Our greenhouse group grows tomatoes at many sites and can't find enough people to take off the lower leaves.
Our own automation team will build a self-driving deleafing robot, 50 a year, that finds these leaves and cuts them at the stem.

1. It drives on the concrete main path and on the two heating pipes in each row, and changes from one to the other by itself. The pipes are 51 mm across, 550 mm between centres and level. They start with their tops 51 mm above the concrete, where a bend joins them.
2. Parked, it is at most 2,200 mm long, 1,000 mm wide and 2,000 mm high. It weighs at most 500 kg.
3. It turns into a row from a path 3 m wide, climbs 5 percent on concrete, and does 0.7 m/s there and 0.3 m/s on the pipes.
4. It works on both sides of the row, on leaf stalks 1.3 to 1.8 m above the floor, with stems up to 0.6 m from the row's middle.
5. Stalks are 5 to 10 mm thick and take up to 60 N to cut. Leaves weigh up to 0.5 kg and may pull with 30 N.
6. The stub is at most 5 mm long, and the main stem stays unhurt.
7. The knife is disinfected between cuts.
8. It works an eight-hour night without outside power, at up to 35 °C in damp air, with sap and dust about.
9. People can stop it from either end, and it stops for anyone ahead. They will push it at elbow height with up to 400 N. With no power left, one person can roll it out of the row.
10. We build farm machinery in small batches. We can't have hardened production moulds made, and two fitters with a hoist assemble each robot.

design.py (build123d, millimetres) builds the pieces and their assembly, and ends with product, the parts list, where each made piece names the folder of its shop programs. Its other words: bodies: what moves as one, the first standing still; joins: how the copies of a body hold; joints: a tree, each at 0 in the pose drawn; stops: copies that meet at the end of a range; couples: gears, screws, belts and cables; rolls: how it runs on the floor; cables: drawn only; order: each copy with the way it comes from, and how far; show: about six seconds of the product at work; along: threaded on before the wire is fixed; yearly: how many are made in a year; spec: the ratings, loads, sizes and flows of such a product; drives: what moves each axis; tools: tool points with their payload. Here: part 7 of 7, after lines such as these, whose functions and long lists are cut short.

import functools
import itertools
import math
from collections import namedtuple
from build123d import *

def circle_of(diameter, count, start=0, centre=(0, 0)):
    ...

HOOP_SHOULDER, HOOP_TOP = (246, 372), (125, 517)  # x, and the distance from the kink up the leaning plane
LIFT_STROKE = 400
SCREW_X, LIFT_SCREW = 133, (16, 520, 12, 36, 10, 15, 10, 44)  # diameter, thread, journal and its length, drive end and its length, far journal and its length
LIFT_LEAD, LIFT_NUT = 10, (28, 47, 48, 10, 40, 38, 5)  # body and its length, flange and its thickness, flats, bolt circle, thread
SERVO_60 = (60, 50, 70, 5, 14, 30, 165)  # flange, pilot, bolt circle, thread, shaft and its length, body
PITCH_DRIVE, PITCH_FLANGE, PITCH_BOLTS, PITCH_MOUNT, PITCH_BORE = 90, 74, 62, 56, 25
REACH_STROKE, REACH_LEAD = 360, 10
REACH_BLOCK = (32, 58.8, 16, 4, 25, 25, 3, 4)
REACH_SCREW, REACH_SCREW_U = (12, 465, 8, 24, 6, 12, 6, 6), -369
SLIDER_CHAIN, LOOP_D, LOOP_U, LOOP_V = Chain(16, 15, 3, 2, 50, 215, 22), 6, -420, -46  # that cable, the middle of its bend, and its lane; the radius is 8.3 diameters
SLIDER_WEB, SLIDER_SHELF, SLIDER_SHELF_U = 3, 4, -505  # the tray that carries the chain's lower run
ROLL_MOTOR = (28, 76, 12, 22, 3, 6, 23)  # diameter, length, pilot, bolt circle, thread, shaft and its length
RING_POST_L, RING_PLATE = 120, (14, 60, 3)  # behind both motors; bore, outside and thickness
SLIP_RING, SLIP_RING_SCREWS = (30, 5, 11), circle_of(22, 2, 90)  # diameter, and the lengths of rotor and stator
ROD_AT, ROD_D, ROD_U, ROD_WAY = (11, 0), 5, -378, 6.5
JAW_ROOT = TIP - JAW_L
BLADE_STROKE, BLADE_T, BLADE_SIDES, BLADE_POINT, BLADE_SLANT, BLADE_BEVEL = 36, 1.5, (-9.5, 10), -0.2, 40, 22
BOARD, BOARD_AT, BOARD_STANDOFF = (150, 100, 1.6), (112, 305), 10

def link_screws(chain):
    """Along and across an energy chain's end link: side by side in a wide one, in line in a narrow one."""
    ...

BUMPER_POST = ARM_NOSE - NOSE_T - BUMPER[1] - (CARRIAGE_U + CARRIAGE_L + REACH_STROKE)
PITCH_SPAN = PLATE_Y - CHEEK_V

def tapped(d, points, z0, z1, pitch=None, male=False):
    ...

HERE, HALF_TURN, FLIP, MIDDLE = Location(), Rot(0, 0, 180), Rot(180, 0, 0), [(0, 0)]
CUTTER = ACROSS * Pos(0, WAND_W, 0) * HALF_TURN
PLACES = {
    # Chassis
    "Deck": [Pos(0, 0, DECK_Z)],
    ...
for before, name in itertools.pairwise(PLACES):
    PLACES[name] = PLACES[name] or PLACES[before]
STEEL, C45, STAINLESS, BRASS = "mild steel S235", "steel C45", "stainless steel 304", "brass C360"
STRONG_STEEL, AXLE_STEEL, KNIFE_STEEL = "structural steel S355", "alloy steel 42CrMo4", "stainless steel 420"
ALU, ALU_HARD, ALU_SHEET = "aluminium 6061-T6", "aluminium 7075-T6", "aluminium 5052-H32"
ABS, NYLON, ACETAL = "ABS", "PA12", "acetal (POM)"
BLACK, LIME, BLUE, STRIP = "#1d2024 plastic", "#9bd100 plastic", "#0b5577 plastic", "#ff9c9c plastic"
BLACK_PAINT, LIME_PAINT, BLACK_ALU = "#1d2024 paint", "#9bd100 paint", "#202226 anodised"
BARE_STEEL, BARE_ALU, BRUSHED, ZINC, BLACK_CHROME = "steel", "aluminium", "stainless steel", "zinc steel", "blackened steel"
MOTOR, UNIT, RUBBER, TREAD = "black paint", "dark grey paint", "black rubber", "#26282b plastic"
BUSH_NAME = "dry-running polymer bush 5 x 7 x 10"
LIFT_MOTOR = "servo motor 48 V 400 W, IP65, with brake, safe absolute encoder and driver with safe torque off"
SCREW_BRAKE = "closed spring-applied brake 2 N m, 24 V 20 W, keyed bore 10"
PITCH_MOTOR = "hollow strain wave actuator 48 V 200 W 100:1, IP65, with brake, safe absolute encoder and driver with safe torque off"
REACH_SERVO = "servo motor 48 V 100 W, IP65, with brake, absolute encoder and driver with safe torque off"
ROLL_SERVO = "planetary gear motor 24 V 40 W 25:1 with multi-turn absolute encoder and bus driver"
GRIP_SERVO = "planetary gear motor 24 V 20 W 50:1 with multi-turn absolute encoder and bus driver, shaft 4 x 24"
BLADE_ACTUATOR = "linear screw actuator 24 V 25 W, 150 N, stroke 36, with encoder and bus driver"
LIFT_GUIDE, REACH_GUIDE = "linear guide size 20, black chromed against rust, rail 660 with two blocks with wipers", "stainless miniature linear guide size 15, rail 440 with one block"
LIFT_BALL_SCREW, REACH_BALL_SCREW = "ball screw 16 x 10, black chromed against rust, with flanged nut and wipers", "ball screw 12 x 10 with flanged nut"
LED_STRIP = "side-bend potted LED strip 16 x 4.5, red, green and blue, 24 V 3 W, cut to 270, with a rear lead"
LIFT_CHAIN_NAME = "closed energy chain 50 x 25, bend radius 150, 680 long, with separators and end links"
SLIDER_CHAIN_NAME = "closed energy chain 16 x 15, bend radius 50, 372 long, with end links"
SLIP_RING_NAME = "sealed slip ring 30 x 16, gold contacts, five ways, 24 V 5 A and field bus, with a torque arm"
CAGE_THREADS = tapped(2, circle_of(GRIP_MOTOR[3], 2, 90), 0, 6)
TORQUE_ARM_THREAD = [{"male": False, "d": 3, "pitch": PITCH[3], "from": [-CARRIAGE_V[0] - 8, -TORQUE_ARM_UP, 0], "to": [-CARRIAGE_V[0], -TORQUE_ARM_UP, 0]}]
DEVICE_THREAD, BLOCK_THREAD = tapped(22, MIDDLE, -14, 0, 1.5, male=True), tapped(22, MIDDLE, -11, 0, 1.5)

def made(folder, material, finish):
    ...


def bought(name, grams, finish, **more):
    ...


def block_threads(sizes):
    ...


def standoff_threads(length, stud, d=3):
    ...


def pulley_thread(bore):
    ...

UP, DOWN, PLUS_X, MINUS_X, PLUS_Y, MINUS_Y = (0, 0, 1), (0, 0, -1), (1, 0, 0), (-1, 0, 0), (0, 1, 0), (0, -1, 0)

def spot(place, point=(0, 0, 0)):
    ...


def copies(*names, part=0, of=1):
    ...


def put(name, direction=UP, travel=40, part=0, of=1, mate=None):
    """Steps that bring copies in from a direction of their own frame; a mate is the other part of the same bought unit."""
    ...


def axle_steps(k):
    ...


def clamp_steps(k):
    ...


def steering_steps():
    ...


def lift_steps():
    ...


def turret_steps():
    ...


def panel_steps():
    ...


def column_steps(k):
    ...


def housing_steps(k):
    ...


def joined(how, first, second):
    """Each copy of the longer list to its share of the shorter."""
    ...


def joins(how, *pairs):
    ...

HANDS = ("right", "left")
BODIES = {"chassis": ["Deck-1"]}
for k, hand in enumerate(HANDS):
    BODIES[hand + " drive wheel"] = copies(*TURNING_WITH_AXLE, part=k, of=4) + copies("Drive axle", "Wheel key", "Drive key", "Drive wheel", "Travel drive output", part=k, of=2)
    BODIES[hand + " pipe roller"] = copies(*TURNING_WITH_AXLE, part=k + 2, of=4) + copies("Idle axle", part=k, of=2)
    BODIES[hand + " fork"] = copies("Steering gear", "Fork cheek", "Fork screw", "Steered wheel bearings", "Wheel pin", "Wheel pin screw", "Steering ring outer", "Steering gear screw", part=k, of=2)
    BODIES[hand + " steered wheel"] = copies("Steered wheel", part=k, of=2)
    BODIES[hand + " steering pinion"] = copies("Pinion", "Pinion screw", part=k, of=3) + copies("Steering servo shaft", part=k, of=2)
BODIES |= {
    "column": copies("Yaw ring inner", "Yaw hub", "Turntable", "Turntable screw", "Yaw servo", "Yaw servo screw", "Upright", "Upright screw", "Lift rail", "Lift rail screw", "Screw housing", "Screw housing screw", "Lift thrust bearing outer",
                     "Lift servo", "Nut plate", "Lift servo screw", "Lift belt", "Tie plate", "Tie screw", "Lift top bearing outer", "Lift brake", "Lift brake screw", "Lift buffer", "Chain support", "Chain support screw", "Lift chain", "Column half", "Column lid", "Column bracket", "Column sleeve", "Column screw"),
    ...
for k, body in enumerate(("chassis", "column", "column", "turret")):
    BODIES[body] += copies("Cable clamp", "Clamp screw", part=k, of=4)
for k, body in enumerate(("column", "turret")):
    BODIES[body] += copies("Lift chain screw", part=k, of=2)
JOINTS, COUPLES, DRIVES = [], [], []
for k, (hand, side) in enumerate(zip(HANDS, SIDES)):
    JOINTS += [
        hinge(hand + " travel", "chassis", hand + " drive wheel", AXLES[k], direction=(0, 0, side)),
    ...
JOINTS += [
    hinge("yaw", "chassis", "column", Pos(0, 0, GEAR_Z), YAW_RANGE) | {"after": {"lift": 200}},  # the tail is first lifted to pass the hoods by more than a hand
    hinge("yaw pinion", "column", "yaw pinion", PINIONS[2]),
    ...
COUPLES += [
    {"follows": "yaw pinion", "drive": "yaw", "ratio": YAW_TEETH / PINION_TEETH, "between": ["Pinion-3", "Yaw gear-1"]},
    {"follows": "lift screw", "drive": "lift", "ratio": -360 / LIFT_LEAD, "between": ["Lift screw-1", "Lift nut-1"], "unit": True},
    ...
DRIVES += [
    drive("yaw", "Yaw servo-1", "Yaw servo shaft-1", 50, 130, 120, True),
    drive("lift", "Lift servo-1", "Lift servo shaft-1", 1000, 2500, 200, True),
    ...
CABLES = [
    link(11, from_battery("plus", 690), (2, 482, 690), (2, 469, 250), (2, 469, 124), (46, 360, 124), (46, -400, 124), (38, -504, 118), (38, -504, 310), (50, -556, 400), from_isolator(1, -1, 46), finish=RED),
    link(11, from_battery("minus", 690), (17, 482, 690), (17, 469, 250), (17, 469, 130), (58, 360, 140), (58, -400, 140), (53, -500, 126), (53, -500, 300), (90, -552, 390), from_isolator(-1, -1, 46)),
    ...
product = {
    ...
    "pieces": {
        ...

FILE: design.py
        "Lift screw": bought(LIFT_BALL_SCREW, 870, BLACK_CHROME, threads=tapped(12, MIDDLE, -LIFT_SCREW[3], -19, 1, male=True)),
        "Screw key": bought("parallel key DIN 6885 A 3 x 3 x 12", 0.8, BARE_STEEL),
        "Lift nut": bought(LIFT_BALL_SCREW, 241, BARE_STEEL, threads=tapped(5, circle_of(LIFT_NUT[5], 4, 45), -LIFT_NUT[3], 0)),
        "Lift nut screw": {"bought": "ISO4762 M5x50"},
        "Screw housing": made("screw_housing", C45, ZINC),
        "Screw housing screw": {"bought": "ISO4762 M5x20"},
        "Lift thrust bearing inner": {"bought": "BEARING 6201"},
        "Lift thrust bearing outer": {"bought": "BEARING 6201"},
        "Lift lock nut": bought("shaft lock nut M12x1", 22, BARE_STEEL, threads=tapped(12, MIDDLE, -12, 0, 1)),
        "Lift servo": bought(LIFT_MOTOR, 2300, MOTOR),
        "Lift servo shaft": bought(LIFT_MOTOR, 50, BARE_STEEL),
        "Nut plate": made("nut_plate", STEEL, ZINC),
        "Lift servo screw": {"bought": "ISO4762 M5x25"},
        "Motor pulley": bought("timing pulley HTD 5M, 20 teeth, keyed bore 14", 28, BARE_ALU, threads=pulley_thread(SERVO_60[4])),
        "Screw pulley": bought("timing pulley HTD 5M, 30 teeth, keyed bore 10", 60, BARE_ALU, threads=pulley_thread(LIFT_SCREW[4])),
        "Pulley screw": {"bought": "ISO4026 M4x6"},
        "Lift belt": bought("timing belt HTD 355-5M-9", 14, RUBBER, material="rubber CR"),
        "Tie plate": made("tie_plate", ALU, BLACK_ALU),
        "Tie screw": {"bought": "ISO4762 M8x45"},
        "Lift top bearing inner": {"bought": "BEARING 6000"},
        "Lift top bearing outer": {"bought": "BEARING 6000"},
        "Lift brake": bought(SCREW_BRAKE, 620, MOTOR),
        "Lift brake rotor": bought(SCREW_BRAKE, 90, BARE_STEEL),
        "Lift brake screw": {"bought": "ISO4762 M4x35"},
        "Lift buffer": bought("rubber buffer 25 x 30 with M6 stud", 24, RUBBER, threads=tapped(6, MIDDLE, -9, 0, male=True)),
        "Carriage bar": made("carriage_bar", ALU, BARE_ALU),
        "Dowel": {"bought": "ISO2338 6x20"},
        "Drive side plate": made("drive_side_plate", ALU, BLACK_ALU),
        "Side plate": made("side_plate", ALU, BLACK_ALU),
        "Lift block screw": {"bought": "ISO4762 M5x12"},
        "Carriage bar screw": {"bought": "ISO7380 M8x20"},
        "Chain support": made("chain_support", ALU, BARE_ALU),
        "Chain support screw": {"bought": "ISO4762 M4x12"},
        "Lift chain": bought(LIFT_CHAIN_NAME, 520, BLACK, material="PA6-GF30"),
        "Lift chain end": bought(LIFT_CHAIN_NAME, 16, BLACK, material="PA6-GF30"),
        "Lift chain screw": {"bought": "ISO10642 M4x10"},
        "Pitch drive": bought(PITCH_MOTOR, 2600, MOTOR, threads=tapped(6, circle_of(PITCH_MOUNT, 4, 45), 0, 12)),
        "Pitch drive flange": bought(PITCH_MOTOR, 420, BARE_STEEL, threads=tapped(5, circle_of(PITCH_BOLTS, 6), PITCH_SPAN - 12, PITCH_SPAN)),
        "Pitch flange screw": {"bought": "ISO4762 M5x20"},
        "Trunnion": made("trunnion", ALU, BLACK_ALU),
        "Pitch bearing inner": {"bought": "BEARING 6807-2RS"},
        "Pitch bearing outer": {"bought": "BEARING 6807-2RS"},
        "Bearing cap": made("bearing_cap", ALU, BLACK_ALU),
        "Bearing cap screw": {"bought": "ISO4762 M4x12"},
        "Pitch mount screw": {"bought": "ISO4762 M6x20"},
        "Trunnion screw": {"bought": "ISO4762 M6x16"},
        "Plate grommet": bought("grommet 32 for a 35 hole", 4, RUBBER, material="rubber"),
        "Arm driver": bought("sealed 48 V and field bus distributor, IP67, with five keyed sockets: two fused hybrid outlets, 24 V 5 A that torque off cuts, strobe and UV lamp outputs", 420, UNIT),
        "Arm driver screw": {"bought": "ISO4762 M4x12"},
        "Driver box": made("driver_box", NYLON, BLACK),
        "Driver box screw": {"bought": "TAPPING 4.8x25"},
        "Cross bar": made("cross_bar", ALU_SHEET, BLACK_PAINT),
        "Cross bar screw": {"bought": "ISO7380 M5x12"},
        "Tub front": made("tub_front", ALU_SHEET, BLACK_PAINT),
        "Tub back": made("tub_back", ALU_SHEET, BLACK_PAINT),
        "Tub screw": {"bought": "ISO10642 M4x12"},
        "Edge trim": bought("self-adhesive PVC edge trim 10 x 14 for 3 mm sheet, cut to 410", 60, BLACK, material="PVC"),
        "Near shield": made("near_shield", ABS, LIME),
        "Far shield": made("far_shield", ABS, LIME),
        "Shield block": made("shield_block", NYLON, BLACK),

        "Shield screw": {"bought": "TAPPING 4.8x25"},
        "Rim lug": made("rim_lug", NYLON, BLACK),
        "Rim lug screw": {"bought": "ISO4762 M4x12"},
        "Rim screw": {"bought": "TAPPING 4.8x13", "finish": BLACK_CHROME},
        "Near arch leg": made("near_arch_leg", NYLON, BLACK),
        "Far arch leg": made("far_arch_leg", NYLON, BLACK),
        "Arch sleeve": bought("flanged compression limiter M6 x 10", 2, ZINC),
        "Arch screw": {"bought": "ISO4762 M6x20"},
        "Arch crown": made("arch_crown", NYLON, BLACK),
        "Pod": made("pod", NYLON, LIME_PAINT),
        "Pod screw": {"bought": "TAPPING 4.8x19"},
        "Pod lid": made("pod_lid", ABS, LIME),
        "Pod lid screw": {"bought": "TAPPING 2.9x13"},
        "Mast camera": bought("stereo camera 2 x 1280 x 1024, 80 mm base, power over Ethernet 48 V 4 W", 190, UNIT),
        "Spine": made("spine", ALU, BLACK_ALU),
        "Near arm side": made("near_arm_side", ALU_SHEET, BLACK_PAINT),
        "Far arm side": made("far_arm_side", ALU_SHEET, BLACK_PAINT),
        "Arm side screw": {"bought": "ISO7380 M5x12"},
        "Pitch cheek": made("pitch_cheek", ALU, BLACK_ALU),
        "Bearing cheek": made("bearing_cheek", ALU, BLACK_ALU),
        "Pitch cheek screw": {"bought": "ISO4762 M5x20"},
        "Nose plate": made("nose_plate", ALU, BLACK_ALU),
        "Nose plate screw": {"bought": "ISO4762 M5x20"},
        "Nose bush": made("nose_bush", ACETAL, BLACK),
        "Nose bush screw": {"bought": "ISO4762 M3x12"},
        "Tail cap": made("tail_cap", NYLON, BLACK),
        "Tail cap screw": {"bought": "ISO4762 M4x16"},
        "Camera bar": made("camera_bar", NYLON, BLACK),
        "Arm camera": bought("stereo camera 2 x 1280 x 1024, 140 mm base, power over Ethernet 48 V 4 W", 340, UNIT),
        "Camera bar screw": {"bought": "TAPPING 4.8x25"},
        "Strobe box": made("strobe_box", NYLON, BLACK),
        "Strobe": bought("sealed xenon strobe 24 V 10 W", 210, UNIT),
        "Strobe box screw": {"bought": "TAPPING 2.9x19"},
        "Reach rail": bought(REACH_GUIDE, 470, BARE_STEEL),
        "Reach block": bought(REACH_GUIDE, 92, BARE_STEEL, threads=block_threads(REACH_BLOCK)),
        "Reach rail screw": {"bought": "ISO4762 M3x12"},
        "Reach bumper": bought("rubber buffer 15 x 15 with M4 stud", 6, RUBBER, threads=tapped(4, MIDDLE, -6, 0, male=True)),
        "Bumper post": bought("hexagon standoff M4 x 25, male and female", 8, ZINC, threads=standoff_threads(BUMPER_POST, 8, 4)),
        "Slider chain": bought(SLIDER_CHAIN_NAME, 52, BLACK, material="PA6-GF30"),
        "Slider chain end": bought(SLIDER_CHAIN_NAME, 4, BLACK, material="PA6-GF30", threads=tapped(3, link_screws(SLIDER_CHAIN), 0, SLIDER_SHELF)),
        "Slider chain screw": {"bought": "ISO7380 M3x8"},
        "Slider tray screw": {"bought": "ISO4762 M3x8"},
        "Saddle": made("saddle", ALU, BARE_ALU),
        "Reach block screw": {"bought": "ISO10642 M3x8"},
        "Saddle screw": {"bought": "ISO4762 M4x12"},
        "Carriage": made("carriage", ALU, BARE_ALU),
        "Slider tray": made("slider_tray", NYLON, BLACK),
        "Slider hub": bought("potted junction box 24 V 6 A with one M12 and two M8 keyed sockets", 70, UNIT),
        "Slider hub screw": {"bought": "ISO4762 M3x25"},
        "Reach screw": bought(REACH_BALL_SCREW, 400, BARE_STEEL, threads=tapped(8, MIDDLE, -REACH_SCREW[3], -17, 1, male=True)),
        "Reach nut": bought(REACH_BALL_SCREW, 130, BARE_STEEL),
        "Reach nut screw": {"bought": "ISO4762 M4x16"},
        "Thrust block": made("thrust_block", ALU, BARE_ALU),
        "Thrust block screw": {"bought": "ISO4762 M5x20"},
        "Reach thrust bearing inner": {"bought": "BEARING 608"},
        "Reach thrust bearing outer": {"bought": "BEARING 608"},
        "Reach spacer": bought("ground spacer ring 8 x 12 x 4", 2, BARE_STEEL),
        "Reach lock nut": bought("shaft lock nut M8x1", 5, BARE_STEEL, threads=tapped(8, MIDDLE, -6, 0, 1)),
        "Reach nose bearing inner": {"bought": "BEARING 606"},
        "Reach nose bearing outer": {"bought": "BEARING 606"},
        "Coupling": bought("bellows coupling 20 x 24 with clamp hubs, bores 8 and 6", 16, BARE_ALU),
        "Reach motor plate": made("reach_motor_plate", ALU, BARE_ALU),
        "Motor plate screw": {"bought": "ISO4762 M4x20"},
        "Reach servo": bought(REACH_SERVO, 760, MOTOR),
        "Reach servo shaft": bought(REACH_SERVO, 13, BARE_STEEL),
        "Reach servo screw": {"bought": "ISO4762 M4x12"},
        "Spindle": made("spindle", ALU_HARD, BARE_ALU),
        "Roll bearing inner": {"bought": "BEARING 6808-2RS"},
        "Roll bearing outer": {"bought": "BEARING 6808-2RS"},
        "Retaining ring": bought("spiral retaining ring for a 40 mm shaft", 4, BARE_STEEL),
        "Roll motor": bought(ROLL_SERVO, 260, MOTOR, threads=tapped(3, circle_of(ROLL_MOTOR[3], 2, 90), 0, 6)),
        "Roll motor shaft": bought(ROLL_SERVO, 8, BARE_STEEL),
        "Roll motor screw": {"bought": "ISO4762 M3x10"},
        "Roll pinion": made("roll_pinion", BRASS, "brass"),
        "Roll pinion screw": {"bought": "ISO4026 M3x5"},
        "Wand tube": made("wand_tube", ALU, BLACK_ALU),
        "Wand screw": {"bought": "ISO7380 M3x5"},
        "Spindle bush": bought(BUSH_NAME, 0.3, BLACK, material=ACETAL),
        "Shaft guide": made("shaft_guide", NYLON, BLACK),
        "Cutter head": made("cutter_head", ALU, BLACK_ALU),
        "Head bush": bought(BUSH_NAME, 0.3, BLACK, material=ACETAL),
        "Head seal": {"bought": "ORING 5x1.2", "material": "rubber FKM"},
        "Head screw": {"bought": "ISO7380 M3x6"},
        "Grip shaft": made("grip_shaft", KNIFE_STEEL, BRUSHED),
        "Grip gear": made("grip_gear", AXLE_STEEL, ZINC),
        "Grip pinion": made("grip_pinion", AXLE_STEEL, ZINC),
        "Grip bearing inner": {"bought": "BEARING 684"},
        "Grip bearing outer": {"bought": "BEARING 684"},
        "Grip gear screw": {"bought": "ISO4026 M3x4"},
        "Roller core": made("roller_core", STAINLESS, BRUSHED),
        "Grip roller": made("grip_roller", "rubber NBR", RUBBER),
        "Jaw end": made("jaw_end", ACETAL, "white plastic"),
        "Cage post": bought("hexagon standoff M3 x 16, male and female", 3, "brass", threads=standoff_threads(16, 6)),
        "Cage plate": made("cage_plate", ALU, BARE_ALU),
        "Ring post": bought("aluminium hexagon standoff M3 x 120, male and female", 9, BARE_ALU, threads=standoff_threads(RING_POST_L, 10)),
        "Ring plate": made("ring_plate", ALU, BARE_ALU),
        "Cage screw": {"bought": "ISO4762 M3x8"},
        "Slip ring rotor": bought(SLIP_RING_NAME, 10, BARE_ALU, threads=tapped(3, SLIP_RING_SCREWS, 0.2 - SLIP_RING[1], 0)),
        "Slip ring": bought(SLIP_RING_NAME, 22, UNIT, threads=TORQUE_ARM_THREAD),
        "Slip ring screw": {"bought": "ISO4762 M3x6"},
        "Torque arm screw": {"bought": "ISO10642 M3x8"},
        "Grip motor": bought(GRIP_SERVO, 130, MOTOR, threads=CAGE_THREADS),
        "Grip motor shaft": bought(GRIP_SERVO, 3, BARE_STEEL),
        "Blade drive": bought(BLADE_ACTUATOR, 180, MOTOR, threads=CAGE_THREADS),
        "Blade drive rod": bought(BLADE_ACTUATOR, 15, BARE_STEEL, threads=tapped(3, MIDDLE, ROD_U, ROD_U + 7, male=True)),
        "Cage motor screw": {"bought": "ISO4762 M2x8"},
        "Push rod": made("push_rod", STAINLESS, BRUSHED),
        "Cutter cheek": made("cutter_cheek", STAINLESS, BRUSHED),
        "Blade": made("blade", KNIFE_STEEL, BRUSHED),
        "Blade screw": {"bought": "ISO4762 M2.5x5"},
        "Blade guard": made("blade_guard", NYLON, BLACK),
        "Cage grommet": bought("grommet 3 for a 4.5 hole", 0.1, RUBBER, material="rubber"),
        "UV lamp": bought("potted UV-C LED strip 275 nm 24 V 1 W", 0.4, UNIT),
        "Guard screw": {"bought": "ISO7380 M3x12"},
        "Cutter cheek screw": {"bought": "ISO7380 M3x8"},
        "Battery": bought("LiFePO4 battery 48 V 105 Ah in a sealed steel case, IP65, with management board, 100 A fuse, thermistors, and a charge port with 40 A fuse and pilot relay", 55000, UNIT),
        "Battery screw": {"bought": "ISO4762 M8x16"},
        "Control panel": made("control_panel", ALU_SHEET, BARE_ALU),
        "Panel screw": {"bought": "ISO4762 M8x16"},
        "Computer": bought("sealed fanless vision computer 24 V 90 W, IP67, with M12 sockets: a field bus port and two camera ports that give power over Ethernet", 3800, UNIT),
        "Converter": bought("potted DC converter 48 V to 24 V 10 A with current limit", 520, UNIT),
        "Safety controller": bought("two-channel safety controller 24 V with safe position monitoring, feedback inputs, and monitored outputs: two coils, two pairs for torque off, 3 A for the brakes", 420, UNIT),
        "Contactor": bought("DC contactor 48 V 150 A with mirror contact, coil 24 V 4 W with suppressor", 430, UNIT),
        "Main fuse": bought("covered fuse block 80 V with an 80 A fuse, a 10 A branch fuse and a return bar", 330, UNIT),
        "Drive hub": bought("power and field bus distributor 48 V 150 A with six fused hybrid outlets, inputs for torque off and the brakes, and a brake chopper that cuts in at 60 V", 700, UNIT),
        "Router": bought("sealed wireless router 24 V 6 W, IP67, with antenna", 280, UNIT),
        "Brake resistor": bought("aluminium-clad braking resistor 4.7 ohm, 100 W, 800 W for 1 s", 120, BARE_ALU),
        "Unit screw": {"bought": "ISO4762 M4x8"},
        "Fan duct": made("fan_duct", NYLON, BLACK),
        "Fan": bought("potted fan 80 x 80 x 25, IP68, 24 V 3 W, 80 m3/h", 90, BLACK),
        "Fan screw": {"bought": "TAPPING 4.2x32"},
        "Board post": bought("hexagon standoff M3 x 10, male and female", 2, "brass", threads=standoff_threads(BOARD_STANDOFF, 4)),
        "Power board": made("power_board", "FR4", "green plastic"),
        "Board screw": {"bought": "ISO4762 M3x6"},
        "Drive entry": bought("split cable entry frame 216 x 56, IP66, with gasket and seven grommets", 190, BLACK),
        "Battery entry": bought("split cable entry frame 86 x 56, IP66, with gasket and two grommets", 80, BLACK),
        "Signal entry": bought("split cable entry frame 96 x 96, IP66, with gasket, seven grommets and a membrane breather", 150, BLACK),
        "Entry screw": {"bought": "ISO4762 M4x20"},
        "Cover seal": bought("self-adhesive closed-cell EPDM foam strip 8 x 3, 1620 long, its ends bonded", 6, RUBBER, material="foam"),
        "Panel cover": made("panel_cover", "ABS V0", "light grey plastic"),
        "Cover sleeve": bought("flanged compression limiter M5 x 5", 1.3, ZINC),
        "Cover screw": {"bought": "ISO4762 M5x12"},
        "Column half": made("column_half", ABS, BLUE),
        "Column lid": made("column_lid", ABS, BLUE),
        "Column bracket": made("column_bracket", NYLON, BLACK),
        "Column sleeve": bought("flanged compression limiter M6 x 12", 3, ZINC),
        "Column screw": {"bought": "ISO4762 M6x20"},
        "Right skirt": made("right_skirt", ABS, BLACK),
        "Left skirt": made("left_skirt", ABS, BLACK),
        "Skirt sleeve": bought("flanged compression limiter M8 x 4", 3, "blackened steel"),
        "Collar sleeve": bought("compression limiter M8 x 4", 2, ZINC),
        "Skirt screw": {"bought": "ISO7380 M8x20"},
        "Hoop foot": made("hoop_foot", STAINLESS, BRUSHED),
        "Right hoop leg": made("right_hoop_leg", STAINLESS, BRUSHED),
        "Left hoop leg": made("left_hoop_leg", STAINLESS, BRUSHED),
        "Right hoop riser": made("right_hoop_riser", STAINLESS, BRUSHED),
        "Left hoop riser": made("left_hoop_riser", STAINLESS, BRUSHED),
        "Hoop shoulder": made("hoop_shoulder", STAINLESS, BRUSHED),
        "Hoop top": made("hoop_top", STAINLESS, BRUSHED),
        "Right ledge": made("right_ledge", NYLON, BLACK),
        "Left ledge": made("left_ledge", NYLON, BLACK),
        "Ledge sleeve": bought("flanged compression limiter M8 x 10", 4, ZINC),
        "Collar screw": {"bought": "ISO4762 M8x40"},
        "Service shell": made("service_shell", ABS, BLUE),
        "Plain shell": made("plain_shell", ABS, BLUE),
        "Back joiner": made("back_joiner", NYLON, BLACK),
        "Chin": made("chin", ABS, BLUE),
        "Chin foot": made("chin_foot", NYLON, BLACK),
        "Bezel": made("bezel", ABS, BLACK),
        "Sensor holder": made("sensor_holder", NYLON, BLACK),
        "Sensor screw": {"bought": "TAPPING 2.9x13"},
        "Nose scanner": bought("solid-state safety lidar 24 V 5 W", 260, UNIT),
        "Sensor hub": bought("M8 distribution box with eight terminals, 24 V, IP67", 45, UNIT),
        "Corner sensor": bought("ultrasonic sensor 24 V 1 W", 35, UNIT),
        "Right light strip": bought(LED_STRIP, 25, STRIP),
        "Left light strip": bought(LED_STRIP, 25, STRIP),
        "Hood": made("hood", ABS, LIME),
        "Hood rest": made("hood_rest", NYLON, BLACK),
        "Hood screw": {"bought": "TAPPING 4.8x19"},
        "Button dish": made("button_dish", NYLON, LIME_PAINT),
        "Stop button": bought("emergency stop button 22 mm, twist to release", 35, "#d8301c plastic", threads=DEVICE_THREAD),
        "Start button": bought("start push button 22 mm", 20, "#f0f0ea plastic", threads=DEVICE_THREAD),
        "Reset button": bought("reset push button 22 mm", 20, "#9fd0e8 plastic", threads=DEVICE_THREAD),
        "Contact block": bought("sealed contact block 24 V 6 A, IP67, two channels, with ring nut", 28, UNIT, threads=BLOCK_THREAD),
        "Isolator knob": bought("isolator knob 22 mm", 25, BLACK, threads=DEVICE_THREAD),
        "Isolator": bought("two-pole battery isolator switch 60 V 150 A, IP67, with stud boots and ring nut", 340, UNIT, threads=BLOCK_THREAD),
        "Charge socket": bought("keyed charge socket 22 mm, 60 V 40 A, with pilot contact and cap", 30, BLACK, threads=DEVICE_THREAD),
        "Socket terminals": bought("potted terminal hood 60 V 40 A with ring nut", 30, UNIT, threads=BLOCK_THREAD),
    },
    "bodies": BODIES,
    "joins": [
        *joins("weld", ("Beam", "Deck"), ("Bridge beam", "Deck"), ("Collar post", "Deck"), ("Skirt post", "Deck"), ("Corner post", "Deck"), ("Right hoop leg", "Right hoop riser"), ("Left hoop leg", "Left hoop riser"), ("Hoop shoulder", "Hoop top")),
        *[join for k, hand in enumerate(HANDS) for tube, other in (("leg", "Hoop foot"), ("riser", "Hoop shoulder")) for join in joined("weld", copies(f"{hand.title()} hoop {tube}"), copies(other)[k::2])],
        *joins("press", ("Lift thrust bearing outer", "Screw housing"), ("Lift top bearing inner", "Lift screw"), ("Reach thrust bearing outer", "Thrust block"), ("Reach nose bearing inner", "Reach screw"), ("Roll bearing outer", "Carriage"),
               ("Spindle bush", "Spindle"), ("Head bush", "Cutter head"), ("Deck grommet", "Deck"), ("Cage grommet", "Cage plate")),
        *joined("press", copies("Plate grommet"), ["Drive side plate-1"]),
        *[join for side in ("Wheel", "Drive") for join in joined("press", copies(side + "-side bearing inner"), copies("Drive axle", "Idle axle"))],
        *joins("press", ("Pitch bearing outer", "Bearing cheek"), ("Grip bearing outer", "Spindle")),
        *joined("press", copies("Dowel"), copies("Carriage bar")[::-1] * 2),
        *joins("clamp", ("Coupling", "Reach screw"), ("Coupling", "Reach servo shaft")),
        *joins("snap", ("Retaining ring", "Spindle")),
        *joins("overmould", ("Grip roller", "Roller core")),
        *joined("glue", copies("UV lamp", "Fan duct"), ["Blade guard-1", "Cutter head-1", "Service shell-1"]),
        *joins("glue", ("Wand tube", "Spindle"), ("Shaft guide", "Spindle"), ("Arm camera", "Camera bar"), ("Strobe", "Strobe box"),
               ("Mast camera", "Pod"), ("Arch crown", "Near arch leg"), ("Arch crown", "Far arch leg"), ("Column lid", "Column half"), ("Column bracket", "Column half"), ("Right ledge", "Service shell"), ("Left ledge", "Plain shell"),
               ("Back joiner", "Service shell"), ("Back joiner", "Plain shell"), ("Bezel", "Service shell"), ("Bezel", "Plain shell"), ("Chin", "Bezel"), ("Nose scanner", "Sensor holder"), ("Corner sensor", "Sensor holder"), ("Sensor hub", "Sensor holder"),
               ("Right light strip", "Service shell"), ("Left light strip", "Plain shell"), ("Button dish", "Hood"), ("Hood rest", "Hood"), ("Chin foot", "Chin"), ("Cover seal", "Control panel"), ("Edge trim", "Tub front")),
        *joined("glue", copies("Shield block"), copies("Far shield", "Near shield")),
    ],
    "joints": JOINTS,
    "stops": [
        {"joint": "lift", "at": 0, "between": ["Drive side plate-1", "Lift buffer-1"]},
        {"joint": "lift", "at": LIFT_STROKE, "between": ["Carriage bar-1", "Lift buffer-3"]},
        {"joint": "extension", "at": 0, "between": ["Carriage-1", "Reach bumper-1"]},
        {"joint": "extension", "at": REACH_STROKE, "between": ["Carriage-1", "Reach bumper-3"]},
        {"joint": "blade", "at": 0, "between": ["Blade drive rod-1", "Blade drive-1"]},
        {"joint": "blade", "at": BLADE_STROKE, "between": ["Blade drive rod-1", "Blade drive-1"]},
    ],
    "couples": COUPLES,
    "cables": CABLES,
    "drives": DRIVES,
    "tools": [{"on": "Cutter head-1", "at": spot(CUTTER, (0, 0, JAW_ROOT + 8)), "payload_kg": 0.5}],
    "rolls": {"along": [0, -1, 0], "wheels": [[f"{hand} {joint}", f"{tyre}-{k + 1}"] for k, hand in enumerate(HANDS) for joint, tyre in (("travel", "Drive wheel"), ("steered wheel", "Steered wheel"))]},
    "order": [
        *put("Deck"), *put("Beam", PLUS_Y, 100), *put("Bridge beam", PLUS_Y, 100), *put("Collar post"), *put("Skirt post"), *put("Corner post"), *put("Deck grommet", UP, 25),
        *put("Pipe sensor"), *put("Pipe sensor screw"), *clamp_steps(0),
        *[step for k in range(4) for step in axle_steps(k)], *steering_steps(),
        *put("Yaw ring inner", mate="Yaw ring outer"), *put("Yaw gear"), *put("Yaw gear screw", UP, 60), *put("Yaw hub"), *lift_steps(), *turret_steps(),
        *put("Battery", UP, 200), *put("Battery screw"), *panel_steps(), *put("Cable tray", DOWN), *put("Tray screw"),
        *column_steps(0), *column_steps(1), *put("Column screw", UP, 470), *put("Right skirt", PLUS_X, 500), *put("Left skirt", MINUS_X, 500), *put("Skirt sleeve", UP, 20), *put("Collar sleeve", UP, 20), *put("Skirt screw"),
        *housing_steps(0), *housing_steps(1),
    ],
    "show": [
        {"move": {"right steering": 45, "left steering": 45}, "seconds": 0.4},
        {"move": {"right steering": 0, "left steering": 0}, "seconds": 0.4},
        {"move": {"roll": 400, "lift": 260}, "seconds": 1.3},
        {"move": {"yaw": -25, "pitch": 16, "wand roll": 60, "extension": 340}, "seconds": 0.9},
        {"move": {"rollers": 200}, "seconds": 0.45},
        {"move": {"blade": BLADE_STROKE}, "seconds": 0.35},
        {"move": {"blade": 0, "extension": 60, "pitch": 0, "wand roll": 0}, "seconds": 0.7},
        {"move": {"rollers": 360, "yaw": -170, "lift": 380}, "seconds": 1.3},
        {"move": {"extension": 300, "pitch": -14, "wand roll": 180}, "seconds": 0.7},
        {"move": {"rollers": 560}, "seconds": 0.45},
        {"move": {"blade": BLADE_STROKE}, "seconds": 0.35},
    ],
    "spec": {
        "size": [880, 1910, 1800], "grams": 420000, "volts": 48, "watts": 1500,  # the watts are an estimate
        "work": [{"drive": "blade", "by": "motor", "out": "blade", "travel": BLADE_STROKE, "newtons": 60, "rated": 150}],  # a leaf stalk of 10 mm
        "loads": [{"on": "Cutter head-1", "newtons": 30, "way": list(DOWN), "at": spot(CUTTER, (0, 0, JAW_ROOT))}, {"on": "Hoop top-1", "newtons": 400, "way": list(PLUS_Y), "at": spot(PLACES["Hoop top"][0], (0, 0, HOOP_TOP[0]))}],
    },
}
